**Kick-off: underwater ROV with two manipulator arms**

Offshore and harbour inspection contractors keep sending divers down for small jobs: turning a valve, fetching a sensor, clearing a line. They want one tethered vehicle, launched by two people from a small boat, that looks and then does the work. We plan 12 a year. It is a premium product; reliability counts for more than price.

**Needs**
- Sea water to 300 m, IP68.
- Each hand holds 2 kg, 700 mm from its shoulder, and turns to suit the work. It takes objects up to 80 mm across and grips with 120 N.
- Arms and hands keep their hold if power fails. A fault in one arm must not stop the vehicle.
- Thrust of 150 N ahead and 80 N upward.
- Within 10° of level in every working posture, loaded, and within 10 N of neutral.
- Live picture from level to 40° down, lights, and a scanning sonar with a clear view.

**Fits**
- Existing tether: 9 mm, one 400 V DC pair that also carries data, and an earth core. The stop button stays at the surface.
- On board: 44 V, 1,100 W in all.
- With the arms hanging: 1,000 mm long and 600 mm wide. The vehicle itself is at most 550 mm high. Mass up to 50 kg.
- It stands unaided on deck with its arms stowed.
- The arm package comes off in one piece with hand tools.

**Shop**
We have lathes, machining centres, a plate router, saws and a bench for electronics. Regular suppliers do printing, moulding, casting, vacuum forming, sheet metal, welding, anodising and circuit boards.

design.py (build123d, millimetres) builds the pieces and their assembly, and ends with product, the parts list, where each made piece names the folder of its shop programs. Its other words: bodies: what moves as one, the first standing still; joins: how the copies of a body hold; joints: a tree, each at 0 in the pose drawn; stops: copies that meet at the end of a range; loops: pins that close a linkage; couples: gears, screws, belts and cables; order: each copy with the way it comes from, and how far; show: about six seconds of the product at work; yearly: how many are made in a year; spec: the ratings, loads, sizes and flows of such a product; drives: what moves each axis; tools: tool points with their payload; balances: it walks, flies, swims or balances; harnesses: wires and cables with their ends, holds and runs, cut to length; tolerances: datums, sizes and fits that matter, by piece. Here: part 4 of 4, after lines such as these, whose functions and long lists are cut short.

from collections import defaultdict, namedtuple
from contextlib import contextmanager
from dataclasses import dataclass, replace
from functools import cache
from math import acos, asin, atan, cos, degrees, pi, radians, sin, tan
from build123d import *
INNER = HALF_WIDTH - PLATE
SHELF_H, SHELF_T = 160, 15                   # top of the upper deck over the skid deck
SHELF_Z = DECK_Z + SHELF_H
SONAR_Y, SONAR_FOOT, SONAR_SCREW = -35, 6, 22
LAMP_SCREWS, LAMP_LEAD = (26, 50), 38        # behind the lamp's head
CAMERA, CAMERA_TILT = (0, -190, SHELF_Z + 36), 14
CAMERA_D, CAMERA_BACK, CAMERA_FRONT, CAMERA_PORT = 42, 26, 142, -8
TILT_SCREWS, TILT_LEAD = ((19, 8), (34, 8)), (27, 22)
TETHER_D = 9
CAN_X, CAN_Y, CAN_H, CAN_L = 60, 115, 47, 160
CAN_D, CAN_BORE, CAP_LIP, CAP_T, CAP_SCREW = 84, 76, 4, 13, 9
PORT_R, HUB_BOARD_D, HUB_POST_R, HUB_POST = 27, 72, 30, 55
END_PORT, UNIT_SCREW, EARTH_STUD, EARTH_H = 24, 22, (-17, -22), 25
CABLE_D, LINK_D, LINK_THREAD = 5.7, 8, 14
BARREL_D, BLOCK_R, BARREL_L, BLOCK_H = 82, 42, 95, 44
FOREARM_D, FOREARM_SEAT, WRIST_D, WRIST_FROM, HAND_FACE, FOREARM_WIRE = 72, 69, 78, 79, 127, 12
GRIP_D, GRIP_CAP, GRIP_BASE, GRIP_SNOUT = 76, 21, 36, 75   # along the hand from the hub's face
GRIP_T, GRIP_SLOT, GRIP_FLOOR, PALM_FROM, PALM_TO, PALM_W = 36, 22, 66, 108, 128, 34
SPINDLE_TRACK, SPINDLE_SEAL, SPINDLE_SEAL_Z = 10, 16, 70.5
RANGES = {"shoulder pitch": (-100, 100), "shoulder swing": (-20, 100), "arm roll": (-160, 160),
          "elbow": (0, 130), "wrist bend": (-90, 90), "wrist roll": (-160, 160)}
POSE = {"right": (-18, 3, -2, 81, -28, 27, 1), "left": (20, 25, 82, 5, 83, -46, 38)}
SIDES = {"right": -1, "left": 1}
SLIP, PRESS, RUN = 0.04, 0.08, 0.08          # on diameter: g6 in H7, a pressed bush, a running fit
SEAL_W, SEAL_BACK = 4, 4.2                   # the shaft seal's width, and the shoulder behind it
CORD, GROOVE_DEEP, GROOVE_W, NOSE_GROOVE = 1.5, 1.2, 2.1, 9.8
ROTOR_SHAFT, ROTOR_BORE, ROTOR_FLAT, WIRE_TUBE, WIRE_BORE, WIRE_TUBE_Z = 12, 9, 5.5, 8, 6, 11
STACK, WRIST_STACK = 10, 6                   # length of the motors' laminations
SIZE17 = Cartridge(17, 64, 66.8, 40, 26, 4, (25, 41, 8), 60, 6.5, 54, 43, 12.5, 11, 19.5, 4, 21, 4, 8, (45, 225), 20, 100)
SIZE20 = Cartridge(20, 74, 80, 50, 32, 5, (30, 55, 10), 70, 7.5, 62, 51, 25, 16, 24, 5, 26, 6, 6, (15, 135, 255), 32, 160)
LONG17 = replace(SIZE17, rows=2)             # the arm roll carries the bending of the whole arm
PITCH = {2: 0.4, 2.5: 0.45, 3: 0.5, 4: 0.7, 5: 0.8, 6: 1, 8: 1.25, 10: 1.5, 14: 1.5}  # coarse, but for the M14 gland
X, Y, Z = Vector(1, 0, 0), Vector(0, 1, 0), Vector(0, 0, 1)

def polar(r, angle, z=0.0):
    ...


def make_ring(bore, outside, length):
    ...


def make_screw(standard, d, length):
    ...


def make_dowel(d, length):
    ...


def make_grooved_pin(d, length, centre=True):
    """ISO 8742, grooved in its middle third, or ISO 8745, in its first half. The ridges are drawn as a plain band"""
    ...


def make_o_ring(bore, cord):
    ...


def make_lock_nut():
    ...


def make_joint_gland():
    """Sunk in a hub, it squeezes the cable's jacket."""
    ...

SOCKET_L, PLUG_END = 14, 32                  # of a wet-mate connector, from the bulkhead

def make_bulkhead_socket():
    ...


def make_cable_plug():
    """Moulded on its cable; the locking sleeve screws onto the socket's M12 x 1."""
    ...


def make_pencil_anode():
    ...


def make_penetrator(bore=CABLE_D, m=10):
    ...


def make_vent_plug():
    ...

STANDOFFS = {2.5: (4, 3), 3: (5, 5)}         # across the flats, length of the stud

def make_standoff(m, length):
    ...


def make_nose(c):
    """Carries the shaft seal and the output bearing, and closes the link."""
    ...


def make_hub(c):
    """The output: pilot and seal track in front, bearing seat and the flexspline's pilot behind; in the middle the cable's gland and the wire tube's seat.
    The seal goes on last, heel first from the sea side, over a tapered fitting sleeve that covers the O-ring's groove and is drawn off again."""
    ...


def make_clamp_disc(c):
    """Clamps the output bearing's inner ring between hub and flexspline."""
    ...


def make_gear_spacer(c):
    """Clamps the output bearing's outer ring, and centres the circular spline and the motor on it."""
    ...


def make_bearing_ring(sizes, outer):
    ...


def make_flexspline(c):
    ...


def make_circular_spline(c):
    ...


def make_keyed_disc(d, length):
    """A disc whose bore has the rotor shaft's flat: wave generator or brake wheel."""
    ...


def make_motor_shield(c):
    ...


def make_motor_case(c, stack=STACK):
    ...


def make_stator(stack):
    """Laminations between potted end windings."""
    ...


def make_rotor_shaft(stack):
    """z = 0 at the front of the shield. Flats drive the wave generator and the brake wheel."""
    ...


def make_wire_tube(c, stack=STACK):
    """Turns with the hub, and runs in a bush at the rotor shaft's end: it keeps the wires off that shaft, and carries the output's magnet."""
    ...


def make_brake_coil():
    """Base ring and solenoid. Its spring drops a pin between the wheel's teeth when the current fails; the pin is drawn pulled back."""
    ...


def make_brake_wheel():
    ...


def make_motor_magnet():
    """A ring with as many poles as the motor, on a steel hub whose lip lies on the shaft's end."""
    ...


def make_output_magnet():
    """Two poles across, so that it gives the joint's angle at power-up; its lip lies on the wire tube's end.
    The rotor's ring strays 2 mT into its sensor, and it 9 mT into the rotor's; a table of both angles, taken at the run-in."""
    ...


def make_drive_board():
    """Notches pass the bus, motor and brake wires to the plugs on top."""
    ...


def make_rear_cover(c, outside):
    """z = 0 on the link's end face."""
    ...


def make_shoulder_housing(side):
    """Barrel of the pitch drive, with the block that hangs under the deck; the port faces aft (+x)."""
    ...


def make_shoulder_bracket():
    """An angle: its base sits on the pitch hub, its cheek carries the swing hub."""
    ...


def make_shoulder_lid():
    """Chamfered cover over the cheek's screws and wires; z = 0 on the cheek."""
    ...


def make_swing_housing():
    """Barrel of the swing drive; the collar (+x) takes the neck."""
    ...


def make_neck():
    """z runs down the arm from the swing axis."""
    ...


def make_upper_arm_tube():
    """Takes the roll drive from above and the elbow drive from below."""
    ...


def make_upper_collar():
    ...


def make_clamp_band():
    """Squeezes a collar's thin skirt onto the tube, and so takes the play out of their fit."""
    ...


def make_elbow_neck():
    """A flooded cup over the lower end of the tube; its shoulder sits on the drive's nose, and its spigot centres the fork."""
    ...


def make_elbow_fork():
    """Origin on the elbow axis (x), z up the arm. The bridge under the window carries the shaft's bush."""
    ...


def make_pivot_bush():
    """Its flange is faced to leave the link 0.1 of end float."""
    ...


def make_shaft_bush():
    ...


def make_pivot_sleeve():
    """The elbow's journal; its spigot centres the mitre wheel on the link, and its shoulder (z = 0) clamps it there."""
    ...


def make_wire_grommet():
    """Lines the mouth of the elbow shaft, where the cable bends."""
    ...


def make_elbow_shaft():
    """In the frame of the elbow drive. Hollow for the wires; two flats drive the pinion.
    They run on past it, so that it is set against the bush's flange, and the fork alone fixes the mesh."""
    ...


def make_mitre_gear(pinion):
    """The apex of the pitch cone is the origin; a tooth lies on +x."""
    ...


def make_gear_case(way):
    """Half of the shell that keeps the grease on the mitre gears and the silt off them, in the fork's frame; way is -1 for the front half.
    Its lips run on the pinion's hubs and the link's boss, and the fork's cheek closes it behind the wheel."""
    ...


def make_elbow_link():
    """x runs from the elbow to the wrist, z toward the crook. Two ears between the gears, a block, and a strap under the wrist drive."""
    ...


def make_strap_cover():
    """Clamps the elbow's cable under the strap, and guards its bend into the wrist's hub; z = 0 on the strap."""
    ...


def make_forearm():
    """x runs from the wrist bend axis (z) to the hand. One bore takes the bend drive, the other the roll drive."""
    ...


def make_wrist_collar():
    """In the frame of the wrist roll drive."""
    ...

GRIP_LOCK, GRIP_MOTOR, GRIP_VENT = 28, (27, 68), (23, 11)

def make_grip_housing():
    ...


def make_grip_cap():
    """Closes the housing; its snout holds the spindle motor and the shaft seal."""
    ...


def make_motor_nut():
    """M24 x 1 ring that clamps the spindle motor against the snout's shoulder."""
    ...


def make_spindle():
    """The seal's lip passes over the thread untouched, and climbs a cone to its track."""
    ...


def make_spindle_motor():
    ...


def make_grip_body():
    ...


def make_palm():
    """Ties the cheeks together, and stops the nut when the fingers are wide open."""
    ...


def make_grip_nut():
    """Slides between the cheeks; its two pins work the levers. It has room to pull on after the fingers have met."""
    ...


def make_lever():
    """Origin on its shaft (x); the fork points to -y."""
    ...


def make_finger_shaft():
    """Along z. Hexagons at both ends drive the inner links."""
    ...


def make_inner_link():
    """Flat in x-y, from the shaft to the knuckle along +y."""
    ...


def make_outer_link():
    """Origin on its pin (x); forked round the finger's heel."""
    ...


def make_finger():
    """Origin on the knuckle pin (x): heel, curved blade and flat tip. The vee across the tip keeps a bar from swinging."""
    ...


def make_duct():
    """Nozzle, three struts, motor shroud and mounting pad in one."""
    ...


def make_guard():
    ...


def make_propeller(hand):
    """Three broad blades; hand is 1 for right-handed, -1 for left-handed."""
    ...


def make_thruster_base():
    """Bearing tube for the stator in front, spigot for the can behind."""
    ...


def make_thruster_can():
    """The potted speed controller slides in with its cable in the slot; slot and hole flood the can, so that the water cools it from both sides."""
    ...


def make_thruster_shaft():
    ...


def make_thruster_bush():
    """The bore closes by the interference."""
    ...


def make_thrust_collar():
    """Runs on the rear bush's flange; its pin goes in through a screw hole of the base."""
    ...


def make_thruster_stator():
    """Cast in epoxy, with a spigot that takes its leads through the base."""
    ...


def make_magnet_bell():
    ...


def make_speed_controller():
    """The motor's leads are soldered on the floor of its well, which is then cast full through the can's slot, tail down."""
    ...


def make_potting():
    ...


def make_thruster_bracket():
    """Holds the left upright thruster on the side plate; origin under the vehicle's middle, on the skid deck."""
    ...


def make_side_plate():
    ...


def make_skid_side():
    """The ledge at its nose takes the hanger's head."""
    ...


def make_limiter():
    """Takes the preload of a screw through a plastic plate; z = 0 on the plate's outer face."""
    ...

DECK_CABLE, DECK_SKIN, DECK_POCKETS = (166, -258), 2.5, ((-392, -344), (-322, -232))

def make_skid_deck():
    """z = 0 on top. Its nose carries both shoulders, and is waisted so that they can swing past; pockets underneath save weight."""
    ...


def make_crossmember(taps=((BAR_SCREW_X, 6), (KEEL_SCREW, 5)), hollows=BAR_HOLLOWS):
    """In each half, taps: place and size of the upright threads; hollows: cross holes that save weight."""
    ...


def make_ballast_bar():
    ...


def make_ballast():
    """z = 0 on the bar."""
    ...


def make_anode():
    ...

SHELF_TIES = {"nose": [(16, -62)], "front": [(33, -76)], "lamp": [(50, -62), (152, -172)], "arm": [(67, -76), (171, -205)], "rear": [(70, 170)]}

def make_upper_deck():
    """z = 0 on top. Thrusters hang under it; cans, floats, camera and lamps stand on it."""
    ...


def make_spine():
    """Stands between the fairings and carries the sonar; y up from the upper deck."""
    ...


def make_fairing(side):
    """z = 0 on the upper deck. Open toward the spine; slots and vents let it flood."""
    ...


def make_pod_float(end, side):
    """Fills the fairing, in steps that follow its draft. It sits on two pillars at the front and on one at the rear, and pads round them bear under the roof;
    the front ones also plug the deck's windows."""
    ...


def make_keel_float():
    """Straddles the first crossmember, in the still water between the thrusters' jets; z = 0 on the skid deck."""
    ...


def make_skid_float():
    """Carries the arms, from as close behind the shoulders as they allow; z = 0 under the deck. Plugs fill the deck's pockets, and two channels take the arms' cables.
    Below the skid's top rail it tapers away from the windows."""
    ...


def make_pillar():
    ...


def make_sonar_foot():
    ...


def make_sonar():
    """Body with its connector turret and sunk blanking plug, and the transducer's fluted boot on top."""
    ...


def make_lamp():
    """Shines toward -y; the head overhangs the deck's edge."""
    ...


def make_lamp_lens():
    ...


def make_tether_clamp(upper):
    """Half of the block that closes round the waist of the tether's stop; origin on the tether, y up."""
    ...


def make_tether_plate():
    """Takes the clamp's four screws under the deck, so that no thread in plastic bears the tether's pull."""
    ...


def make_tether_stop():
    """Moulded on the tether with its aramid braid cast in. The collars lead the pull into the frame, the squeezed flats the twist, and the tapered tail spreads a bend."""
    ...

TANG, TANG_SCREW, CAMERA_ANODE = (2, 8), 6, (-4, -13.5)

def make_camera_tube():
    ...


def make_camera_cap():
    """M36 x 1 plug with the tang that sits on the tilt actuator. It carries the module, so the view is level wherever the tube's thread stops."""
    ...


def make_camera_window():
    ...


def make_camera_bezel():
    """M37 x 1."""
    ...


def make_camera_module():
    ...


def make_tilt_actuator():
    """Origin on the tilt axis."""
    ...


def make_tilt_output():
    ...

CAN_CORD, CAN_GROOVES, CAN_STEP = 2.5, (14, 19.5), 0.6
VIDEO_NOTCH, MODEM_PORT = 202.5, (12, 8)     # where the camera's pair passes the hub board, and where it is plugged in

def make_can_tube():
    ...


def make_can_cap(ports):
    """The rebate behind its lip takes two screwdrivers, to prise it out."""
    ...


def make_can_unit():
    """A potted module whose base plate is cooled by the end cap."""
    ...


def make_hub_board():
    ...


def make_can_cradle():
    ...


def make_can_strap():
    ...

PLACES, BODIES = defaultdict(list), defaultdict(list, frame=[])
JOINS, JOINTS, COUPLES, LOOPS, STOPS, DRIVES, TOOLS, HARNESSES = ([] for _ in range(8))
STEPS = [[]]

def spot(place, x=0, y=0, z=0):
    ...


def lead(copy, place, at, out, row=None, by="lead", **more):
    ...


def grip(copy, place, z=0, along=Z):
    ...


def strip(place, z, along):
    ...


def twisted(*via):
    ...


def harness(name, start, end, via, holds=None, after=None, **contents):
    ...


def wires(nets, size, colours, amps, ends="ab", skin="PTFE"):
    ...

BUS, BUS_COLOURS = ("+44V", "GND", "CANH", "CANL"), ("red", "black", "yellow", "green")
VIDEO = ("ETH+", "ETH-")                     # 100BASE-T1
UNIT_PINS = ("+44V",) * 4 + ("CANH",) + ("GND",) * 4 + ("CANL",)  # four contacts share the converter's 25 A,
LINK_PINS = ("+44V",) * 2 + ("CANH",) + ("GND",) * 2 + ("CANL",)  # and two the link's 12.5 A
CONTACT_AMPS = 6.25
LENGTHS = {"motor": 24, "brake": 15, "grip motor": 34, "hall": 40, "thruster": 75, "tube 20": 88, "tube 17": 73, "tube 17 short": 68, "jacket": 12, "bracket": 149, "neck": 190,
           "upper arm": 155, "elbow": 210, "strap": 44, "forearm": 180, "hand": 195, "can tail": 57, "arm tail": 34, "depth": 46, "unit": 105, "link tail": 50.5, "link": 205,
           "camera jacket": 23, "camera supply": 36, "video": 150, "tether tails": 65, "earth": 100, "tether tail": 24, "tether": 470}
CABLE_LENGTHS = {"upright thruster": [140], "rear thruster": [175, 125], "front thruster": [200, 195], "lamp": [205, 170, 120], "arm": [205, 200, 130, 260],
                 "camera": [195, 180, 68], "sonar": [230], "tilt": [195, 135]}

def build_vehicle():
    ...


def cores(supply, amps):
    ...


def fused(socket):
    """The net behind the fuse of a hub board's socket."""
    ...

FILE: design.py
def wire_side(name, can, ends, plate, shelf, camera_gland):
    """One four-core cable from the can to each unit of that side: down through the upper deck, and tied along under it."""
    side, board = SIDES[name], can["board"]
    at = lambda x, y, h: [side * x, y, SHELF_Z + h]

    def branch(use, title, amps, via, size=0.5, **holds):
        socket, lengths = can["sockets"][use], iter(CABLE_LENGTHS[title])
        for k, (x, y) in enumerate(SHELF_TIES.get(use, []), 1):
            holds[f"tie{k}"] = {"tie": shelf, "at": at(x, y, -SHELF_T - 3), "along": [0, 1 if y > 0 else -1, 0], "after": f"@{name} can"}
        via = [LENGTHS["can tail"]] + [step for point in ["gland", *via] for step in ([point, next(lengths)] if isinstance(point, str) else [point])]
        return harness(f"{name} {title} cable", socket, ends[name, use], via, {"gland": grip(*can["ports"][use], 5), **holds}, board,
                       cables=[{"kind": f"4x{size} PUR robot cable", "d": CABLE_D, "from": "a", "to": "b", "cores": cores(f"{fused(socket)}>{BUS[0]}", amps)}])

    branch("upright", "upright thruster", 3.3, [at(89, 78, 36), at(98, 72, 4), at(110, 50, -20)])
    branch("rear", "rear thruster", 3.3, [at(76, 68, 5), at(72, 100, -19), "tie1", at(88, 202, -19), at(125, 195, -25)])
    branch("front", "front thruster", 3.3, [at(37, 20, 0), "tie1", at(45, -125, -19), at(90, -165, -21), at(122, -177, -25)])
    branch("lamp", "lamp", 0.25, [at(43, 40, 36), at(46, -5, -6), "tie1", at(70, -112, -19), at(135, -140, -19), "tie2", at(162, -235, -33)])
    feed = branch("arm", "arm", 2, [at(58, 40, -7), at(56, 0, -17), "tie1", at(90, -106, -19), at(160, -135, -19), "tie2", at(179, -275, -22), "post", at(174, -278, -128),
                                    at(*DECK_CABLE, -SHELF_H - 7), at(142, -258, -203), at(100, -260, -205)], 0.22, post={"tie": plate, "at": at(INNER - 3, -303, -62), "along": [0, 0, -1], "after": plate})
    for core in feed["cables"][0]["cores"][2:]:
        core[0] = f"ARM_{core[0]}>{core[0]}"
    if name == "right":
        # The video goes as Ethernet on a twisted pair of its own, past the hub board to the tether's modem
        # The same socket feeds a thruster in the left can, so the camera's supply wires are sized for its 5 A fuse
        video = branch("nose", "camera", 0.1, [at(26, 40, 22), "tie1", at(20, -116, -7), at(12, -152, 30), "camera"], camera={**camera_gland, "after": "@right can"})
        cable, front = video["cables"][0], can["front"]
        video["ends"] |= {"c": strip(can["ports"]["nose"][1], -18, -Z), "d": lead(can["unit"], can["rear"], (*MODEM_PORT, CAP_T + 18), Z, X, "JST GH 2")}
        video["runs"] = [["a", LENGTHS["camera supply"], "c"], ["c", LENGTHS["camera jacket"], *video["runs"][0][2:]],
                         twisted("c", LENGTHS["video"], spot(front, *polar(HUB_BOARD_D / 2 - 1, VIDEO_NOTCH, CAP_T + HUB_POST)), spot(front, -24, -20, 92), spot(front, -28, 8, 104), "d")]
        video["wires"] = wires((f"{fused(video['ends']['a'])}>{BUS[0]}", BUS[1]), "AWG20", BUS_COLOURS, [0.1] * 2, "ac")
        video["wires"] += [[net, f"c.{k + 2}", f"d.{k}", f"AWG26 {BUS_COLOURS[k + 1]} PTFE", 0.02] for k, net in enumerate(VIDEO, 1)]
        cable |= {"kind": "4x0.22 PUR robot cable", "from": "c", "cores": [[net, str(k), str(k), colour + " 0.5 mm2" * (k < 3), 0.1] for k, (net, colour) in enumerate(zip(BUS[:2] + VIDEO, BUS_COLOURS), 1)]}
        branch("sensor", "sonar", 0.1, [at(66, 62, 62), at(35, 25, 58), at(5, -20, 66), at(0, SONAR_Y, 100)])
    else:
        branch("nose", "tilt", 0.2, [at(26, 40, 22), "tie1", at(23, -140, -33)])
        harness("depth sensor leads", lead(*can["ports"]["sensor"], (0, 0, -8), -Z, X, pitch=1.2), can["sockets"]["sensor"], [LENGTHS["depth"]], after=board,
                wires=wires((f"{BUS[0]}>{fused(can['sockets']['sensor'])}", *BUS[1:]), "AWG26", BUS_COLOURS, [0.05] * 4))
    amps, rear = CONTACT_AMPS if name == "right" else 0.1, can["rear"]
    harness(f"{name} unit leads", {"board": board, "ref": "J9"}, lead(can["unit"], rear, (0, 16, CAP_T + 14), Y, X, "screw", pitch=3.5),
            [LENGTHS["unit"], spot(rear, 10, -12, 52), spot(rear, 24, 5, 48), spot(rear, 10, 28, 42)], after=board,
            wires=[[net, f"a.{k}", f"b.{k}", f"AWG{22 if 'CAN' in net else 16} {BUS_COLOURS[BUS.index(net)]} silicone", 0.05 if "CAN" in net else amps] for k, net in enumerate(UNIT_PINS, 1)])


def wire_supply(cans, tether_plug, tether_clamp):
    right, left = cans["right"], cans["left"]
    rear = right["rear"]
    link = [[net.replace(BUS[0], fused(right["sockets"]["link"])), str(k), str(k), BUS_COLOURS[BUS.index(net)] + " 0.25 mm2" * ("CAN" in net), 0.05 if "CAN" in net else CONTACT_AMPS]
            for k, net in enumerate(LINK_PINS, 1)]
    harness("link cable", right["sockets"]["link"], left["sockets"]["link"] | {"after": left["board"]},
            [LENGTHS["link tail"], "right", LENGTHS["link"], [-32, 56, SHELF_Z + 82], [32, 56, SHELF_Z + 82], "left", LENGTHS["link tail"]],
            {"right": grip(*right["ports"]["link"], 5), "left": grip(*left["ports"]["link"], 5, -Z) | {"after": left["board"]}}, right["board"],
            cables=[{"kind": "6x1.0 PUR robot cable", "d": LINK_D, "from": "a", "to": "b", "cores": link}])
    tails = harness("tether tails", lead(right["inlet"], rear, (0, -END_PORT, 8), Z, X, pitch=2.5), lead(right["unit"], rear, (0, -6, CAP_T + 18), Z, X, "screw", pitch=7.5),
            [LENGTHS["tether tails"], spot(rear, 0, -26, 32), spot(rear, 0, -16, 46)], after=right["inlet"],
            wires=[["+400V", "a.1", "b.1", "AWG20 red silicone 600 V", 3], ["0V", "a.2", "b.2", "AWG20 blue silicone 600 V", 3],
                   ["PE", "a.3", "pe.1", "AWG20 green-yellow silicone 600 V"]])
    tails["ends"]["pe"] = lead(right["earth"], rear, (*EARTH_STUD, CAP_T + EARTH_H), Y, Z, "ring M3")
    tails["runs"].append(["a", LENGTHS["earth"], spot(rear, -2, -27, 32), spot(rear, -10, -22, 54), spot(rear, -18, -6, 54), spot(rear, -17, 0, 44), "pe"])
    harness("tether", tether_plug, {"by": "open", "at": [-322, 540, SHELF_Z + 245], "out": [0.6, -0.3, -0.74]},
            [LENGTHS["tether tail"], "clamp", LENGTHS["tether"], [-CAN_X, 415, SHELF_Z + CAN_H - END_PORT], [-85, 475, SHELF_Z + 52], [-150, 505, SHELF_Z + 118]], {"clamp": tether_clamp}, "Tether stop-1",
            cables=[{"kind": "3x1.0 PUR tether cable, 600 V", "d": TETHER_D, "from": "a", "to": "b", "cores": [["+400V", "1", "1", "red", 3], ["0V", "2", "2", "blue", 3], ["PE", "3", "3", "green-yellow", 0]]}])


def copies(name, piece):
    solid = piece.solid()
    return [place * solid for place in PLACES[name]]


build_vehicle()

if __name__ == "__main__":
    assembly = Compound(children=[
        *copies("Side plate", make_side_plate()),  # Side plate
        *copies("Skid side", make_skid_side()),  # Skid side
        *copies("Upper deck", make_upper_deck()),  # Upper deck
        *copies("Spine", make_spine()),  # Spine
        *copies("Can cradle", make_can_cradle()),  # Can cradle
        *copies("Can strap", make_can_strap()),  # Can strap
        *copies("Skid deck", make_skid_deck()),  # Skid deck
        *copies("Crossmember", make_crossmember()),  # Crossmember
        *copies("Ballast bar", make_ballast_bar()),  # Ballast bar
        *copies("Ballast", make_ballast()),  # Ballast
        *copies("Pillar", make_pillar()),  # Pillar
        *copies("Fairing right", make_fairing(-1)),  # Fairing right
        *copies("Fairing left", make_fairing(1)),  # Fairing left
        *copies("Front float right", make_pod_float("Front", -1)),  # Front float right
        *copies("Front float left", make_pod_float("Front", 1)),  # Front float left
        *copies("Rear float right", make_pod_float("Rear", -1)),  # Rear float right
        *copies("Rear float left", make_pod_float("Rear", 1)),  # Rear float left
        *copies("Fore keel float", make_keel_float()),  # Fore keel float
        *copies("Skid float", make_skid_float()),  # Skid float
        *copies("Float washer", make_ring(5.5, 18, 2)),  # Float washer
        *copies("Compression limiter", make_limiter()),  # Compression limiter
        *copies("Tether stop", make_tether_stop()),  # Tether stop
        *copies("Sonar foot", make_sonar_foot()),  # Sonar foot
        *copies("Tether saddle", make_tether_clamp(False)),  # Tether saddle
        *copies("Tether clamp", make_tether_clamp(True)),  # Tether clamp
        *copies("Tether plate", make_tether_plate()),  # Tether plate
        *copies("Sonar", make_sonar()),  # Sonar
        *copies("Lamp", make_lamp()),  # Lamp
        *copies("Lamp lens", make_lamp_lens()),  # Lamp lens
        *copies("Anode", make_anode()),  # Anode
        *copies("Pencil anode", make_pencil_anode()),  # Pencil anode
        *copies("Duct", make_duct()),  # Duct
        *copies("Guard", make_guard()),  # Guard
        *copies("Propeller right", make_propeller(1)),  # Propeller right
        *copies("Propeller left", make_propeller(-1)),  # Propeller left
        *copies("Thruster bracket", make_thruster_bracket()),  # Thruster bracket
        *copies("Thruster base", make_thruster_base()),  # Thruster base
        *copies("Thruster can", make_thruster_can()),  # Thruster can
        *copies("Thruster shaft", make_thruster_shaft()),  # Thruster shaft
        *copies("Thruster bush", make_thruster_bush()),  # Thruster bush
        *copies("Thrust collar", make_thrust_collar()),  # Thrust collar
        *copies("Thruster stator", make_thruster_stator()),  # Thruster stator
        *copies("Magnet bell", make_magnet_bell()),  # Magnet bell
        *copies("Speed controller", make_speed_controller()),  # Speed controller
        *copies("Potting resin", make_potting()),  # Potting resin
        *copies("Lock nut", make_lock_nut()),  # Lock nut
        *copies("Camera tube", make_camera_tube()),  # Camera tube
        *copies("Camera cap", make_camera_cap()),  # Camera cap
        *copies("Camera window", make_camera_window()),  # Camera window
        *copies("Camera bezel", make_camera_bezel()),  # Camera bezel
        *copies("Camera module", make_camera_module()),  # Camera module
        *copies("Tilt actuator", make_tilt_actuator()),  # Tilt actuator
        *copies("Tilt output", make_tilt_output()),  # Tilt output
        *copies("Can tube", make_can_tube()),  # Can tube
        *copies("Port cap", make_can_cap(True)),  # Port cap
        *copies("End cap", make_can_cap(False)),  # End cap
        *copies("Hub board", make_hub_board()),  # Hub board
        *copies("Drive board", make_drive_board()),  # Drive board
        *copies("Grip board", make_drive_board()),  # Grip board
        *copies("Converter", make_can_unit()),  # Converter
        *copies("Computer", make_can_unit()),  # Computer
        *copies("Penetrator", make_penetrator()),  # Penetrator
        *copies("Depth sensor", make_penetrator(0)),  # Depth sensor
        *copies("Link penetrator", make_penetrator(LINK_D, LINK_THREAD)),  # Link penetrator
        *copies("Tether connector", make_bulkhead_socket()),  # Tether connector
        *copies("Tether plug", make_cable_plug()),  # Tether plug
        *copies("Arm socket", make_bulkhead_socket()),  # Arm socket
        *copies("Arm plug", make_cable_plug()),  # Arm plug
        *copies("Vent plug", make_vent_plug()),  # Vent plug
        *copies("Standoff M2.5x6", make_standoff(2.5, 6)),  # Standoff M2.5x6
        *copies("Standoff M2.5x11", make_standoff(2.5, 11)),  # Standoff M2.5x11
        *copies("Standoff M3x25", make_standoff(3, 25)),  # Standoff M3x25
        *copies("Standoff M3x45", make_standoff(3, 45)),  # Standoff M3x45
        *copies("Standoff M3x55", make_standoff(3, 55)),  # Standoff M3x55
        *copies("Grooved pin 2x12", make_grooved_pin(2, 12)),  # Grooved pin 2x12
        *copies("Grooved pin 5x18", make_grooved_pin(5, 18)),  # Grooved pin 5x18
        *copies("Grooved pin 5x20", make_grooved_pin(5, 20)),  # Grooved pin 5x20
        *copies("Grooved pin 5x35", make_grooved_pin(5, 35)),  # Grooved pin 5x35
        *copies("Grooved pin 6x45", make_grooved_pin(6, 45)),  # Grooved pin 6x45
        *copies("Half-grooved pin 4x8", make_grooved_pin(4, 8, False)),  # Half-grooved pin 4x8
        *copies("Half-grooved pin 5x14", make_grooved_pin(5, 14, False)),  # Half-grooved pin 5x14
        *copies("Wire grommet", make_wire_grommet()),  # Wire grommet
        *copies("Nose 17", make_nose(SIZE17)),  # Nose 17
        *copies("Hub 17", make_hub(SIZE17)),  # Hub 17
        *copies("Clamp disc 17", make_clamp_disc(SIZE17)),  # Clamp disc 17
        *copies("Gear spacer 17", make_gear_spacer(SIZE17)),  # Gear spacer 17
        *copies("Motor shield 17", make_motor_shield(SIZE17)),  # Motor shield 17
        *copies("Motor case 17", make_motor_case(SIZE17)),  # Motor case 17
        *copies("Wire tube 17", make_wire_tube(SIZE17)),  # Wire tube 17
        *copies("Shaft seal 17", make_ring(SIZE17.hub - SLIP, SIZE17.hub + 7 + 2 * PRESS, SEAL_W)),  # Shaft seal 17
        *copies("Crossed roller 17 outer ring", make_bearing_ring(SIZE17.bearing, True)),  # Crossed roller 17 outer ring
        *copies("Crossed roller 17 inner ring", make_bearing_ring(SIZE17.bearing, False)),  # Crossed roller 17 inner ring
        *copies("Flexspline 17", make_flexspline(SIZE17)),  # Flexspline 17
        *copies("Circular spline 17", make_circular_spline(SIZE17)),  # Circular spline 17
        *copies("Wave generator 17", make_keyed_disc(SIZE17.cup - 1.1, 5.5)),  # Wave generator 17
        *copies("Nose 20", make_nose(SIZE20)),  # Nose 20
        *copies("Hub 20", make_hub(SIZE20)),  # Hub 20
        *copies("Clamp disc 20", make_clamp_disc(SIZE20)),  # Clamp disc 20
        *copies("Gear spacer 20", make_gear_spacer(SIZE20)),  # Gear spacer 20
        *copies("Motor shield 20", make_motor_shield(SIZE20)),  # Motor shield 20
        *copies("Motor case 20", make_motor_case(SIZE20)),  # Motor case 20
        *copies("Wire tube 20", make_wire_tube(SIZE20)),  # Wire tube 20
        *copies("Shaft seal 20", make_ring(SIZE20.hub - SLIP, SIZE20.hub + 7 + 2 * PRESS, SEAL_W)),  # Shaft seal 20
        *copies("Crossed roller 20 outer ring", make_bearing_ring(SIZE20.bearing, True)),  # Crossed roller 20 outer ring
        *copies("Crossed roller 20 inner ring", make_bearing_ring(SIZE20.bearing, False)),  # Crossed roller 20 inner ring
        *copies("Flexspline 20", make_flexspline(SIZE20)),  # Flexspline 20
        *copies("Circular spline 20", make_circular_spline(SIZE20)),  # Circular spline 20
        *copies("Wave generator 20", make_keyed_disc(SIZE20.cup - 1.1, 5.5)),  # Wave generator 20
        *copies("Nose 17 long", make_nose(LONG17)),  # Nose 17 long
        *copies("Hub 17 long", make_hub(LONG17)),  # Hub 17 long
        *copies("Wire tube 17 long", make_wire_tube(LONG17)),  # Wire tube 17 long
        *copies("Motor case 17 short", make_motor_case(SIZE17, WRIST_STACK)),  # Motor case 17 short
        *copies("Wire tube 17 short", make_wire_tube(SIZE17, WRIST_STACK)),  # Wire tube 17 short
        *copies("Rotor shaft", make_rotor_shaft(STACK)),  # Rotor shaft
        *copies("Rotor shaft short", make_rotor_shaft(WRIST_STACK)),  # Rotor shaft short
        *copies("Tube bush", make_ring(WIRE_TUBE + RUN, ROTOR_BORE + SLIP, 5)),  # Tube bush
        *copies("Rear cover 17", make_rear_cover(SIZE17, FOREARM_D)),  # Rear cover 17
        *copies("Rear cover 20", make_rear_cover(SIZE20, BARREL_D)),  # Rear cover 20
        *copies("Rotor bearing outer ring", make_bearing_ring((ROTOR_SHAFT, 18, 4), True)),  # Rotor bearing outer ring
        *copies("Rotor bearing inner ring", make_bearing_ring((ROTOR_SHAFT, 18, 4), False)),  # Rotor bearing inner ring
        *copies("Wrist stator", make_stator(WRIST_STACK)),  # Wrist stator
        *copies("Wrist rotor", make_ring(14.04, 26.4, WRIST_STACK)),  # Wrist rotor
        *copies("Joint stator", make_stator(STACK)),  # Joint stator
        *copies("Joint rotor", make_ring(14.04, 26.4, STACK)),  # Joint rotor
        *copies("Brake coil", make_brake_coil()),  # Brake coil
        *copies("Brake wheel", make_brake_wheel()),  # Brake wheel
        *copies("Motor encoder ring", make_motor_magnet()),  # Motor encoder ring
        *copies("Output encoder ring", make_output_magnet()),  # Output encoder ring
        *copies("Joint gland", make_joint_gland()),  # Joint gland
        *copies("Shoulder housing right", make_shoulder_housing(-1)),  # Shoulder housing right
        *copies("Shoulder housing left", make_shoulder_housing(1)),  # Shoulder housing left
        *copies("Swing housing", make_swing_housing()),  # Swing housing
        *copies("Shoulder bracket", make_shoulder_bracket()),  # Shoulder bracket
        *copies("Shoulder lid", make_shoulder_lid()),  # Shoulder lid
        *copies("Neck", make_neck()),  # Neck
        *copies("Upper collar", make_upper_collar()),  # Upper collar
        *copies("Clamp band", make_clamp_band()),  # Clamp band
        *copies("Elbow neck", make_elbow_neck()),  # Elbow neck
        *copies("Elbow fork", make_elbow_fork()),  # Elbow fork
        *copies("Wrist collar", make_wrist_collar()),  # Wrist collar
        *copies("Grip housing", make_grip_housing()),  # Grip housing
        *copies("Finger", make_finger()),  # Finger
        *copies("Inner link", make_inner_link()),  # Inner link
        *copies("Link washer", make_ring(5.3, 15, 1.2)),  # Link washer
        *copies("Upper arm tube", make_upper_arm_tube()),  # Upper arm tube
        *copies("Elbow link", make_elbow_link()),  # Elbow link
        *copies("Strap cover", make_strap_cover()),  # Strap cover
        *copies("Grip body", make_grip_body()),  # Grip body
        *copies("Palm", make_palm()),  # Palm
        *copies("Outer link", make_outer_link()),  # Outer link
        *copies("Elbow shaft", make_elbow_shaft()),  # Elbow shaft
        *copies("Forearm", make_forearm()),  # Forearm
        *copies("Lever", make_lever()),  # Lever
        *copies("Finger shaft", make_finger_shaft()),  # Finger shaft
        *copies("Pivot sleeve", make_pivot_sleeve()),  # Pivot sleeve
        *copies("Pivot bush", make_pivot_bush()),  # Pivot bush
        *copies("Shaft bush", make_shaft_bush()),  # Shaft bush
        *copies("Mitre pinion", make_mitre_gear(True)),  # Mitre pinion
        *copies("Mitre wheel", make_mitre_gear(False)),  # Mitre wheel
        *copies("Gear case front", make_gear_case(-1)),  # Gear case front
        *copies("Gear case rear", make_gear_case(1)),  # Gear case rear
        *copies("Grip cap", make_grip_cap()),  # Grip cap
        *copies("Motor nut", make_motor_nut()),  # Motor nut
        *copies("Grip nut", make_grip_nut()),  # Grip nut
        *copies("Spindle motor", make_spindle_motor()),  # Spindle motor
        *copies("Spindle", make_spindle()),  # Spindle
        *copies("Spindle seal", make_ring(SPINDLE_TRACK, SPINDLE_SEAL + 2 * PRESS, 3)),  # Spindle seal
        *copies("Nose ring 17", make_o_ring(61.5, CORD)),  # Nose ring 17
        *copies("Nose ring 20", make_o_ring(71.5, CORD)),  # Nose ring 20
        *copies("Cover ring 17", make_o_ring(63.5, CORD)),  # Cover ring 17
        *copies("Cover ring 20", make_o_ring(73.5, CORD)),  # Cover ring 20
        *copies("Hub ring 17", make_o_ring(37.5, CORD)),  # Hub ring 17
        *copies("Hub ring 20", make_o_ring(47.5, CORD)),  # Hub ring 20
        *copies("Neck ring", make_o_ring(52.5, CORD)),  # Neck ring
        *copies("Camera ring", make_o_ring(34.5, CORD)),  # Camera ring
        *copies("Window ring", make_o_ring(32.5, CORD)),  # Window ring
        *copies("Can ring", make_o_ring(72, CAN_CORD)),  # Can ring
        *copies("Button screw M5x10", make_screw("ISO7380", 5, 10)),  # Button screw M5x10
        *copies("Button screw M5x12", make_screw("ISO7380", 5, 12)),  # Button screw M5x12
        *copies("Button screw M6x25", make_screw("ISO7380", 6, 25)),  # Button screw M6x25
        *copies("Button screw M6x30", make_screw("ISO7380", 6, 30)),  # Button screw M6x30
        *copies("Cap screw M2.5x4", make_screw("ISO4762", 2.5, 4)),  # Cap screw M2.5x4
        *copies("Cap screw M2.5x5", make_screw("ISO4762", 2.5, 5)),  # Cap screw M2.5x5

        *copies("Cap screw M3x8", make_screw("ISO4762", 3, 8)),  # Cap screw M3x8
        *copies("Cap screw M3x10", make_screw("ISO4762", 3, 10)),  # Cap screw M3x10
        *copies("Cap screw M3x12", make_screw("ISO4762", 3, 12)),  # Cap screw M3x12
        *copies("Cap screw M3x16", make_screw("ISO4762", 3, 16)),  # Cap screw M3x16
        *copies("Cap screw M3x25", make_screw("ISO4762", 3, 25)),  # Cap screw M3x25
        *copies("Cap screw M3x30", make_screw("ISO4762", 3, 30)),  # Cap screw M3x30
        *copies("Cap screw M3x35", make_screw("ISO4762", 3, 35)),  # Cap screw M3x35
        *copies("Cap screw M3x40", make_screw("ISO4762", 3, 40)),  # Cap screw M3x40
        *copies("Cap screw M4x10", make_screw("ISO4762", 4, 10)),  # Cap screw M4x10
        *copies("Cap screw M4x12", make_screw("ISO4762", 4, 12)),  # Cap screw M4x12
        *copies("Cap screw M4x20", make_screw("ISO4762", 4, 20)),  # Cap screw M4x20
        *copies("Cap screw M4x35", make_screw("ISO4762", 4, 35)),  # Cap screw M4x35
        *copies("Cap screw M5x12", make_screw("ISO4762", 5, 12)),  # Cap screw M5x12
        *copies("Cap screw M5x16", make_screw("ISO4762", 5, 16)),  # Cap screw M5x16
        *copies("Cap screw M5x30", make_screw("ISO4762", 5, 30)),  # Cap screw M5x30
        *copies("Cap screw M5x40", make_screw("ISO4762", 5, 40)),  # Cap screw M5x40
        *copies("Cap screw M5x45", make_screw("ISO4762", 5, 45)),  # Cap screw M5x45
        *copies("Cap screw M5x60", make_screw("ISO4762", 5, 60)),  # Cap screw M5x60
        *copies("Cap screw M5x90", make_screw("ISO4762", 5, 90)),  # Cap screw M5x90
        *copies("Cap screw M6x20", make_screw("ISO4762", 6, 20)),  # Cap screw M6x20
        *copies("Cap screw M6x25", make_screw("ISO4762", 6, 25)),  # Cap screw M6x25
        *copies("Dowel 2.5x8", make_dowel(2.5, 8)),  # Dowel 2.5x8
        *copies("Dowel 3x20", make_dowel(3, 20)),  # Dowel 3x20
        *copies("Dowel 3x32", make_dowel(3, 32)),  # Dowel 3x32
        *copies("Dowel 4x10", make_dowel(4, 10)),  # Dowel 4x10
        *copies("Dowel 4x20", make_dowel(4, 20)),  # Dowel 4x20
        *copies("Sunk screw M3x6", make_screw("ISO10642", 3, 6)),  # Sunk screw M3x6
        *copies("Sunk screw M3x8", make_screw("ISO10642", 3, 8)),  # Sunk screw M3x8
        *copies("Sunk screw M3x10", make_screw("ISO10642", 3, 10)),  # Sunk screw M3x10
        *copies("Sunk screw M3x12", make_screw("ISO10642", 3, 12)),  # Sunk screw M3x12
        *copies("Sunk screw M4x12", make_screw("ISO10642", 4, 12)),  # Sunk screw M4x12
        *copies("Sunk screw M4x16", make_screw("ISO10642", 4, 16)),  # Sunk screw M4x16
        *copies("Tapping screw 2.9x13", make_screw("TAPPING", 2.9, 13)),  # Tapping screw 2.9x13
        *copies("Tapping screw 4.2x16", make_screw("TAPPING", 4.2, 16)),  # Tapping screw 4.2x16
        *copies("Tapping screw 4.2x19", make_screw("TAPPING", 4.2, 19)),  # Tapping screw 4.2x19
        *copies("Tapping screw 4.2x22", make_screw("TAPPING", 4.2, 22)),  # Tapping screw 4.2x22
        *copies("Vent screw M4x8", make_screw("ISO7380", 4, 8)),  # Vent screw M4x8
    ])

# ---------------------------------------------------------------- the product
ALU, INOX, POM = "aluminium 6061-T6", "stainless steel 316", "acetal (POM)"
TITANIUM, LAMINATE = "titanium grade 2", "phenolic laminate"
BRIGHT, DARK, STEEL, BLACK, GREY, BROWN = "aluminium", "#2b3036 anodised", "stainless steel", "black plastic", "#3a4048 plastic", "#5a3c28 plastic"
LAMP_UNIT, TILT_UNIT = "underwater LED lamp, 48 V 12 W, dimmed by CAN", "sealed tilt servo actuator, 48 V 1.5 Nm, CAN"
OUTRUNNER = "flooded brushless outrunner motor kit 35 x 30, 48 V 200 W, 0.37 Nm at 3000 rpm, epoxy-sealed"
FRAMELESS, WRIST_MOTOR = "frameless brushless motor 45 x 10, 48 V, 0.36 Nm at 1.1 A", "frameless brushless motor 45 x 6, 48 V, 0.2 Nm at 0.7 A"
BRAKE = "spring-applied pin brake with solenoid and star wheel, 48 V 0.5 Nm"
FOAM = "foam"  # rigid closed-cell buoyancy foam, 210 kg/m3, good for 45 bar
SPINDLE_DRIVE = "brushless geared motor 22 mm, 48 V 30 W, 0.9 Nm, with Hall sensors, thrust bearing and M8 output spindle"
CROSSED_ROLLER = {17: "crossed roller bearing RB2508, 25 x 41 x 8", 20: "crossed roller bearing RB3010, 30 x 55 x 10"}
STRAIN_WAVE = {17: "strain wave reducer set, size 17 flat, 100:1", 20: "strain wave reducer set, size 20, 160:1"}


def made(name, material, finish, **more):
    return {"folder": name.lower().replace(" ", "_"), "material": material, "finish": finish, **more}


def bought(what, finish, grams, **more):
    return {"bought": what, "finish": finish, "grams": grams, **more}


def standard(what):
    return {"bought": what, "material": INOX, "finish": STEEL}


def thread(d, start, end, male=False, pitch=None):
    return {"male": male, "d": d, "pitch": pitch or PITCH[d], "from": list(start), "to": list(end)}


def fine(d, z0, z1, male=False):
    return thread(d, (0, 0, z0), (0, 0, z1), male, 1)


def standoff(m, length):
    return bought(f"hexagon standoff M{m} x {length}, male and female", BRIGHT, round(0.05 * length, 1),
                  threads=[thread(m, (0, 0, 0), (0, 0, -STANDOFFS[m][1]), male=True), thread(m, (0, 0, length), (0, 0, max(length - 9, 1.5)))])


PORT_THREAD = [thread(10, (0, 0, 0), (0, 0, -8), male=True)]
SOCKET_THREADS, PLUG_THREAD = PORT_THREAD + [fine(12, 6, SOCKET_L, True)], [fine(12, 7, SOCKET_L)]
BARREL_THREAD = [fine(SIZE20.bore + 1, BARREL_L - 10.5, BARREL_L - 4.5)]
SPAN = {joint["name"]: joint.get("range") for joint in JOINTS}


def scene(seconds, spin, tilt, right, left):
    move = {"camera tilt": tilt, **{name: spin for name in SPAN if name.endswith("propeller")}}
    for name, goal in (("right", right), ("left", left)):
        move.update({f"{name} {axis}": angle - drawn for axis, angle, drawn in zip(RANGES, goal, POSE[name])})
        shut, wide = SPAN[f"{name} spindle"]
        move[f"{name} spindle"] = round(shut + goal[6] * (wide - shut))
    return {"move": move, "seconds": seconds}


product = {
    "name": "Tethered ROV with two manipulator arms",
    "yearly": 12,
    "pieces": {
        "Side plate": made("Side plate", "HDPE", BLACK),
        "Skid side": made("Skid side", "HDPE", BLACK),
        "Upper deck": made("Upper deck", "PP", BLACK),
        "Spine": made("Spine", "PP", BLACK),
        "Can cradle": made("Can cradle", "PP", BLACK),
        "Can strap": made("Can strap", "PP", BLACK),
        "Skid deck": made("Skid deck", ALU, DARK),
        "Crossmember": made("Crossmember", ALU, DARK),
        "Ballast bar": made("Ballast bar", ALU, DARK),
        "Ballast": bought("coated lead trim weight 50 x 50 x 25", BLACK, 695),
        "Pillar": made("Pillar", POM, BLACK),
        "Fairing right": made("Fairing right", "ABS", BLACK),
        "Fairing left": made("Fairing left", "ABS", BLACK),
        "Front float right": made("Front float right", FOAM, BLACK),
        "Front float left": made("Front float left", FOAM, BLACK),
        "Rear float right": made("Rear float right", FOAM, BLACK),
        "Rear float left": made("Rear float left", FOAM, BLACK),
        "Fore keel float": made("Fore keel float", FOAM, BLACK),
        "Skid float": made("Skid float", FOAM, BLACK),
        "Float washer": standard("large washer ISO 7094, 5.5 x 18 x 2"),
        "Compression limiter": standard("flanged compression limiter for M6, 9 x 12"),
        "Tether stop": bought("polyurethane strain stop with bend restrictor, moulded on the tether", BLACK, 18, material="TPU"),
        "Sonar foot": made("Sonar foot", POM, BLACK),
        "Tether saddle": made("Tether saddle", POM, BLACK),
        "Tether clamp": made("Tether clamp", POM, BLACK),
        "Tether plate": made("Tether plate", INOX, STEEL),
        "Sonar": bought("scanning sonar head, 700 kHz, 48 V 4 W", DARK, 324),
        "Lamp": bought(LAMP_UNIT, DARK, 75, threads=[thread(4, (0, y, -10), (0, y, -3)) for y in LAMP_SCREWS]),
        "Lamp lens": bought(LAMP_UNIT, "white plastic", 3),
        "Anode": bought("zinc anode 24 x 8", "zinc", 23),
        "Pencil anode": bought("zinc pencil anode 6 x 16 with M3 stud", "zinc", 3.4, threads=[thread(3, (0, 0, 0), (0, 0, -5), male=True)]),
        "Duct": made("Duct", "PA12", BLACK),
        "Guard": made("Guard", "PA12", BLACK),
        "Propeller right": made("Propeller right", "PA12", BLACK),
        "Propeller left": made("Propeller left", "PA12", BLACK),
        "Thruster bracket": made("Thruster bracket", "PA12", BLACK),
        "Thruster base": made("Thruster base", ALU, DARK),
        "Thruster can": made("Thruster can", "ABS", BLACK),
        "Thruster shaft": made("Thruster shaft", INOX, STEEL, threads=[thread(6, (0, 0, -26), (0, 0, -14), male=True)]),
        "Thruster bush": made("Thruster bush", LAMINATE, BROWN),
        "Thrust collar": made("Thrust collar", INOX, STEEL),
        "Thruster stator": bought(OUTRUNNER, "copper", 70),
        "Magnet bell": bought(OUTRUNNER, "blackened steel", 75),
        "Speed controller": bought("potted brushless speed controller, 48 V 6 A, CAN", BLACK, 36),
        "Potting resin": bought("polyurethane potting resin for underwater joints", BLACK, 5),
        "Lock nut": standard("ISO7040 M6"),
        "Camera tube": made("Camera tube", ALU, DARK, threads=[fine(36, CAMERA_BACK + 10.5, CAMERA_BACK + 16.5), fine(37, CAMERA_FRONT - 5, CAMERA_FRONT)]),
        "Camera cap": made("Camera cap", ALU, DARK, threads=[fine(36, CAMERA_BACK + 12.3, CAMERA_BACK + 16, True)]),
        "Camera window": made("Camera window", "acrylic", "clear"),
        "Camera bezel": made("Camera bezel", ALU, BRIGHT, threads=[fine(37, 0, 5, True)]),
        "Camera module": bought("colour network camera module with lens, 100BASE-T1, 48 V 3 W", BLACK, 40),
        "Tilt actuator": bought(TILT_UNIT, DARK, 110, threads=[thread(4, (x, y, SHELF_Z - CAMERA[2]), (x, y, SHELF_Z - CAMERA[2] + 7)) for x, y in TILT_SCREWS]),
        "Tilt output": bought(TILT_UNIT, STEEL, 12, threads=[thread(3, (TANG[1], k * TANG_SCREW, 0), (TANG[1] + 4.8, k * TANG_SCREW, 0)) for k in (-1, 1)]),
        "Can tube": made("Can tube", ALU, DARK),
        "Port cap": made("Port cap", ALU, DARK),
        "End cap": made("End cap", ALU, DARK),
        "Hub board": made("Hub board", "FR4", "green plastic"),
        "Drive board": made("Drive board", "FR4", "green plastic"),
        "Grip board": made("Grip board", "FR4", "green plastic"),
        "Converter": bought("isolated bus converter 400 V to 44 V 1200 W with fuse, and tether modem for CAN and 100BASE-T1", DARK, 110),
        "Computer": bought("vehicle computer module with fuse and heading sensor, 48 V 8 W", DARK, 60),
        "Penetrator": bought("cable gland M10 for 5.7 mm cable, 300 m, with face seal", STEEL, 18, threads=PORT_THREAD),
        "Depth sensor": bought("depth and temperature sensor M10, 35 bar, CAN, with face seal", STEEL, 22, threads=PORT_THREAD),
        "Link penetrator": bought("cable gland M14 for 8 mm cable, 300 m, with face seal", STEEL, 32, threads=[thread(LINK_THREAD, (0, 0, 0), (0, 0, -8), male=True)]),
        "Tether connector": bought("underwater bulkhead socket M10, 3 poles, 600 V 5 A, with face seal", STEEL, 18, threads=SOCKET_THREADS),
        "Tether plug": bought("moulded underwater plug with locking sleeve, 3 poles, 600 V 5 A", BLACK, 9, threads=PLUG_THREAD),
        "Arm socket": bought("underwater bulkhead socket M10, 4 poles, 60 V 5 A, with face seal", STEEL, 18, threads=SOCKET_THREADS),
        "Arm plug": bought("moulded underwater plug with locking sleeve, 4 poles, 60 V 5 A", BLACK, 9, threads=PLUG_THREAD),
        "Vent plug": bought("test plug M10 with face seal", STEEL, 12, threads=PORT_THREAD),
        "Standoff M2.5x6": standoff(2.5, 6),
        "Standoff M2.5x11": standoff(2.5, 11),
        "Standoff M3x25": standoff(3, 25),
        "Standoff M3x45": standoff(3, 45),
        "Standoff M3x55": standoff(3, 55),
        "Grooved pin 2x12": standard("grooved pin ISO 8742, 2 x 12"),
        "Grooved pin 5x18": standard("grooved pin ISO 8742, 5 x 18"),
        "Grooved pin 5x20": standard("grooved pin ISO 8742, 5 x 20"),
        "Grooved pin 5x35": standard("grooved pin ISO 8742, 5 x 35"),
        "Grooved pin 6x45": standard("grooved pin ISO 8742, 6 x 45"),
        "Half-grooved pin 4x8": standard("grooved pin ISO 8745, 4 x 8"),
        "Half-grooved pin 5x14": standard("grooved pin ISO 8745, 5 x 14"),
        "Wire grommet": bought("flanged grommet 6.4 x 8 x 6", BLACK, 0.3, material="rubber NBR"),
        "Nose 17": made("Nose 17", ALU, BRIGHT),
        "Hub 17": made("Hub 17", ALU, DARK),
        "Clamp disc 17": made("Clamp disc 17", INOX, STEEL),
        "Gear spacer 17": made("Gear spacer 17", ALU, BRIGHT),
        "Motor shield 17": made("Motor shield 17", ALU, BRIGHT),
        "Motor case 17": made("Motor case 17", ALU, BRIGHT),
        "Wire tube 17": made("Wire tube 17", ALU, BRIGHT),
        "Shaft seal 17": bought("spring-loaded PTFE rotary shaft seal 40 x 47 x 4", BLACK, 3, material="PTFE"),
        "Crossed roller 17 outer ring": bought(CROSSED_ROLLER[17], "steel", 26),
        "Crossed roller 17 inner ring": bought(CROSSED_ROLLER[17], "steel", 24),
        "Flexspline 17": bought(STRAIN_WAVE[17], "steel", 14),
        "Circular spline 17": bought(STRAIN_WAVE[17], "steel", 62),
        "Wave generator 17": bought(STRAIN_WAVE[17], "steel", 34),
        "Nose 20": made("Nose 20", ALU, BRIGHT),
        "Hub 20": made("Hub 20", ALU, DARK),
        "Clamp disc 20": made("Clamp disc 20", INOX, STEEL),
        "Gear spacer 20": made("Gear spacer 20", ALU, BRIGHT),
        "Motor shield 20": made("Motor shield 20", ALU, BRIGHT),
        "Motor case 20": made("Motor case 20", ALU, BRIGHT),
        "Wire tube 20": made("Wire tube 20", ALU, BRIGHT),
        "Shaft seal 20": bought("spring-loaded PTFE rotary shaft seal 50 x 57 x 4", BLACK, 4, material="PTFE"),
        "Crossed roller 20 outer ring": bought(CROSSED_ROLLER[20], "steel", 66),
        "Crossed roller 20 inner ring": bought(CROSSED_ROLLER[20], "steel", 54),
        "Flexspline 20": bought(STRAIN_WAVE[20], "steel", 42),
        "Circular spline 20": bought(STRAIN_WAVE[20], "steel", 100),
        "Wave generator 20": bought(STRAIN_WAVE[20], "steel", 78),
        "Nose 17 long": made("Nose 17 long", ALU, BRIGHT),
        "Hub 17 long": made("Hub 17 long", ALU, DARK),
        "Wire tube 17 long": made("Wire tube 17 long", ALU, BRIGHT),
        "Motor case 17 short": made("Motor case 17 short", ALU, BRIGHT),
        "Wire tube 17 short": made("Wire tube 17 short", ALU, BRIGHT),
        "Rotor shaft": made("Rotor shaft", INOX, STEEL),
        "Rotor shaft short": made("Rotor shaft short", INOX, STEEL),
        "Tube bush": bought("dry-running polymer sleeve bearing 8 x 9 x 5", GREY, 0.1, material=POM),
        "Rear cover 17": made("Rear cover 17", ALU, DARK, threads=[fine(SIZE17.bore + 1, -10, -6.3, True)]),
        "Rear cover 20": made("Rear cover 20", ALU, BRIGHT, threads=[fine(SIZE20.bore + 1, -10, -6.3, True)]),
        "Rotor bearing outer ring": bought("ball bearing 6701, 12 x 18 x 4", "steel", 2),
        "Rotor bearing inner ring": bought("ball bearing 6701, 12 x 18 x 4", "steel", 1),
        "Wrist stator": bought(WRIST_MOTOR, "copper", 53),
        "Wrist rotor": bought(WRIST_MOTOR, "blackened steel", 17),
        "Joint stator": bought(FRAMELESS, "copper", 78),
        "Joint rotor": bought(FRAMELESS, "blackened steel", 28),
        "Brake coil": bought(BRAKE, "blackened steel", 12),
        "Brake wheel": bought(BRAKE, "steel", 3),
        "Motor encoder ring": bought("multipole encoder magnet ring 33 on its hub", "blackened steel", 12),
        "Output encoder ring": bought("diametric encoder magnet ring 12 x 8 x 3", STEEL, 1.5),
        "Joint gland": bought("flat cable gland M10 for 4 mm cable, 300 m, with face seal", STEEL, 5, threads=[thread(10, (0, 0, 0), (0, 0, -6), male=True)]),
        "Shoulder housing right": made("Shoulder housing right", ALU, BRIGHT, threads=BARREL_THREAD),
        "Shoulder housing left": made("Shoulder housing left", ALU, BRIGHT, threads=BARREL_THREAD),
        "Swing housing": made("Swing housing", ALU, BRIGHT, threads=BARREL_THREAD),
        "Shoulder bracket": made("Shoulder bracket", ALU, BRIGHT),
        "Shoulder lid": made("Shoulder lid", ALU, BRIGHT),
        "Neck": made("Neck", ALU, BRIGHT),
        "Upper collar": made("Upper collar", ALU, BRIGHT),
        "Clamp band": made("Clamp band", ALU, BRIGHT),
        "Elbow neck": made("Elbow neck", ALU, BRIGHT),
        "Elbow fork": made("Elbow fork", ALU, BRIGHT),
        "Wrist collar": made("Wrist collar", ALU, BRIGHT),
        "Grip housing": made("Grip housing", ALU, BRIGHT),
        "Finger": made("Finger", ALU, BRIGHT),
        "Inner link": made("Inner link", ALU, BRIGHT),
        "Link washer": standard("large washer ISO 7093, 5.3 x 15 x 1.2"),
        "Upper arm tube": made("Upper arm tube", ALU, DARK),
        "Elbow link": made("Elbow link", ALU, DARK),
        "Strap cover": made("Strap cover", "PA12", BLACK),
        "Grip body": made("Grip body", POM, GREY),
        "Palm": made("Palm", POM, GREY),
        "Outer link": made("Outer link", POM, GREY),
        "Elbow shaft": made("Elbow shaft", TITANIUM, STEEL),
        "Forearm": made("Forearm", ALU, DARK, threads=[fine(SIZE17.bore + 1, FOREARM_D / 2 - 10, FOREARM_D / 2 - 4)]),
        "Lever": made("Lever", INOX, STEEL),
        "Finger shaft": made("Finger shaft", TITANIUM, STEEL),
        "Pivot sleeve": made("Pivot sleeve", INOX, STEEL),
        "Pivot bush": made("Pivot bush", LAMINATE, BROWN),
        "Shaft bush": made("Shaft bush", LAMINATE, BROWN),
        "Mitre pinion": bought("mitre gear, module 2.5, 20 teeth, backlash 0.2, hardened and passivated 17-4PH, with hubs", STEEL, 111),
        "Mitre wheel": bought("mitre gear, module 2.5, 20 teeth, backlash 0.2, strain-hardened Nitronic 60, flat back", STEEL, 93),
        "Gear case front": made("Gear case front", "PA12", GREY),
        "Gear case rear": made("Gear case rear", "PA12", GREY),
        "Grip cap": made("Grip cap", ALU, BRIGHT, threads=[fine(24, GRIP_CAP, GRIP_MOTOR[0])]),
        "Motor nut": made("Motor nut", ALU, BRIGHT, threads=[fine(24, 0, 5, True)]),
        "Grip nut": made("Grip nut", "phosphor bronze", "bronze"),
        "Spindle motor": bought(SPINDLE_DRIVE, "blackened steel", 95),
        "Spindle": bought(SPINDLE_DRIVE, STEEL, 19, threads=[thread(8, (0, 0, GRIP_SNOUT + 1), (0, 0, PALM_FROM - 1), male=True)]),
        "Spindle seal": bought("spring-loaded PTFE rotary shaft seal 10 x 16 x 3", BLACK, 1, material="PTFE"),
        "Nose ring 17": {"bought": "ORING 61.5x1.5", "material": "rubber NBR"},
        "Nose ring 20": {"bought": "ORING 71.5x1.5", "material": "rubber NBR"},
        "Cover ring 17": {"bought": "ORING 63.5x1.5", "material": "rubber NBR"},
        "Cover ring 20": {"bought": "ORING 73.5x1.5", "material": "rubber NBR"},
        "Hub ring 17": {"bought": "ORING 37.5x1.5", "material": "rubber NBR"},
        "Hub ring 20": {"bought": "ORING 47.5x1.5", "material": "rubber NBR"},
        "Neck ring": {"bought": "ORING 52.5x1.5", "material": "rubber NBR"},
        "Camera ring": {"bought": "ORING 34.5x1.5", "material": "rubber NBR"},
        "Window ring": {"bought": "ORING 32.5x1.5", "material": "rubber NBR"},
        "Can ring": {"bought": "ORING 72x2.5", "material": "rubber NBR"},
        "Button screw M5x10": standard("ISO7380 M5x10"),
        "Button screw M5x12": standard("ISO7380 M5x12"),
        "Button screw M6x25": standard("ISO7380 M6x25"),
        "Button screw M6x30": standard("ISO7380 M6x30"),
        "Cap screw M2.5x4": standard("ISO4762 M2.5x4"),
        "Cap screw M2.5x5": standard("ISO4762 M2.5x5"),
        "Cap screw M3x8": standard("ISO4762 M3x8"),
        "Cap screw M3x10": standard("ISO4762 M3x10"),
        "Cap screw M3x12": standard("ISO4762 M3x12"),
        "Cap screw M3x16": standard("ISO4762 M3x16"),
        "Cap screw M3x25": standard("ISO4762 M3x25"),
        "Cap screw M3x30": standard("ISO4762 M3x30"),
        "Cap screw M3x35": standard("ISO4762 M3x35"),
        "Cap screw M3x40": standard("ISO4762 M3x40"),
        "Cap screw M4x10": standard("ISO4762 M4x10"),
        "Cap screw M4x12": standard("ISO4762 M4x12"),
        "Cap screw M4x20": standard("ISO4762 M4x20"),
        "Cap screw M4x35": standard("ISO4762 M4x35"),
        "Cap screw M5x12": standard("ISO4762 M5x12"),
        "Cap screw M5x16": standard("ISO4762 M5x16"),
        "Cap screw M5x30": standard("ISO4762 M5x30"),
        "Cap screw M5x40": standard("ISO4762 M5x40"),
        "Cap screw M5x45": standard("ISO4762 M5x45"),
        "Cap screw M5x60": standard("ISO4762 M5x60"),
        "Cap screw M5x90": standard("ISO4762 M5x90"),
        "Cap screw M6x20": standard("ISO4762 M6x20"),
        "Cap screw M6x25": standard("ISO4762 M6x25"),
        "Dowel 2.5x8": standard("ISO2338 2.5x8"),
        "Dowel 3x20": standard("ISO2338 3x20"),
        "Dowel 3x32": standard("ISO2338 3x32"),
        "Dowel 4x10": standard("ISO2338 4x10"),
        "Dowel 4x20": standard("ISO2338 4x20"),
        "Sunk screw M3x6": standard("ISO10642 M3x6"),
        "Sunk screw M3x8": standard("ISO10642 M3x8"),
        "Sunk screw M3x10": standard("ISO10642 M3x10"),
        "Sunk screw M3x12": standard("ISO10642 M3x12"),
        "Sunk screw M4x12": standard("ISO10642 M4x12"),
        "Sunk screw M4x16": standard("ISO10642 M4x16"),
        "Tapping screw 2.9x13": standard("TAPPING 2.9x13"),
        "Tapping screw 4.2x16": standard("TAPPING 4.2x16"),
        "Tapping screw 4.2x19": standard("TAPPING 4.2x19"),
        "Tapping screw 4.2x22": standard("TAPPING 4.2x22"),
        "Vent screw M4x8": bought("sealing screw M4 x 8 with O-ring", STEEL, 1.3, threads=[thread(4, (0, 0, 0), (0, 0, -8), male=True)]),
    },
    "bodies": dict(BODIES),
    # Screws are A4-80; those in metal go in with threadlocker, which no join names
    "joins": JOINS,
    # The circular spline's dowels have no play: nose and spacer are reamed together through its holes
    "tolerances": {"together": [[f"Nose {c.tag}", f"Gear spacer {c.size}"] for c in (SIZE17, LONG17, SIZE20)]},
    "joints": JOINTS,
    "couples": COUPLES,
    "loops": LOOPS,
    "stops": STOPS,
    "drives": DRIVES,
    "tools": TOOLS,
    # It swims: 22 litres of foam and 4.2 kg of lead leave it 2 N light in sea water, and the thrusters give 180 N ahead and 100 N up.
    # The upright thrusters give 12 Nm of roll, which just holds one empty arm straight out to the side, and no load there.
    # On deck the arms lie aft along the skid, and the weight is 210 behind the runners' toes. They are tried one at a time: both straight ahead leave only 10, so at zero depth the computer lets only one reach ahead.
    "balances": True,
    # Rails. 400 V DC, 3 A: from the surface through the tether and its plug to the converter; the stop button up there opens it, and all twelve brakes close.
    # The tether's third core earths that can, on a stud in its end cap; the insulation monitor is at the surface.
    # 44 V, 25 A: from the converter to the right hub board, and over the link cable to the left one. 5 V and 3.3 V: regulators on the boards.
    # Each hub board feeds, with 44 V behind a fuse each: three thrusters (controller in the thruster's can), a lamp and an arm;
    # the right one also camera and sonar, the left one the tilt actuator and the depth sensor. The computer lies behind the link's fuse.
    # The vehicle's CAN runs at 250 kbit/s. Each arm has a CAN of its own at 1 Mbit/s, terminated on the hub board and the grip board. The camera's Ethernet pair goes straight to the modem.
    # Each port's socket on a hub board, and each bus socket in an arm, has a 48 V two-way TVS array on its CAN pair.
    # In an arm the bus runs from board to board (J1, J2), and the computer holds it to 2 A.
    # Each joint's board drives its motor (J3) and brake (J4), and reads the magnet rings of rotor and output.
    # The grip board drives the spindle motor (J3) by its Hall sensors (J4), and stops it on current; the spindle locks itself.
    "harnesses": HARNESSES,
    "order": STEPS[0],
    "show": [
        scene(1.5, 720, 15, (-40, 15, 10, 45, -15, 0, 1), (65, 25, 110, 70, 80, -20, 0.2)),
        scene(1.5, 1440, 30, (15, 0, 5, 90, -15, 0, 1), (15, 0, -5, 90, 15, -90, 1)),
        scene(1, 1920, 30, (15, 0, 5, 90, -15, 0, 0.2), (15, 0, -5, 90, 15, -90, 0.2)),
        scene(1, 2400, 30, (15, 0, 5, 90, -15, 0, 0.2), (15, 0, -5, 90, 15, 90, 0.2)),
        scene(1.5, 3120, -15, (45, 16, 35, 85, -15, 30, 0.2), (45, 16, -35, 85, 15, 60, 0.2)),
    ],
    "spec": {"grams": 35000, "volts": 44, "watts": 1100, "ip": 68},  # the mass is an estimate for carrier, skid and both arms
}
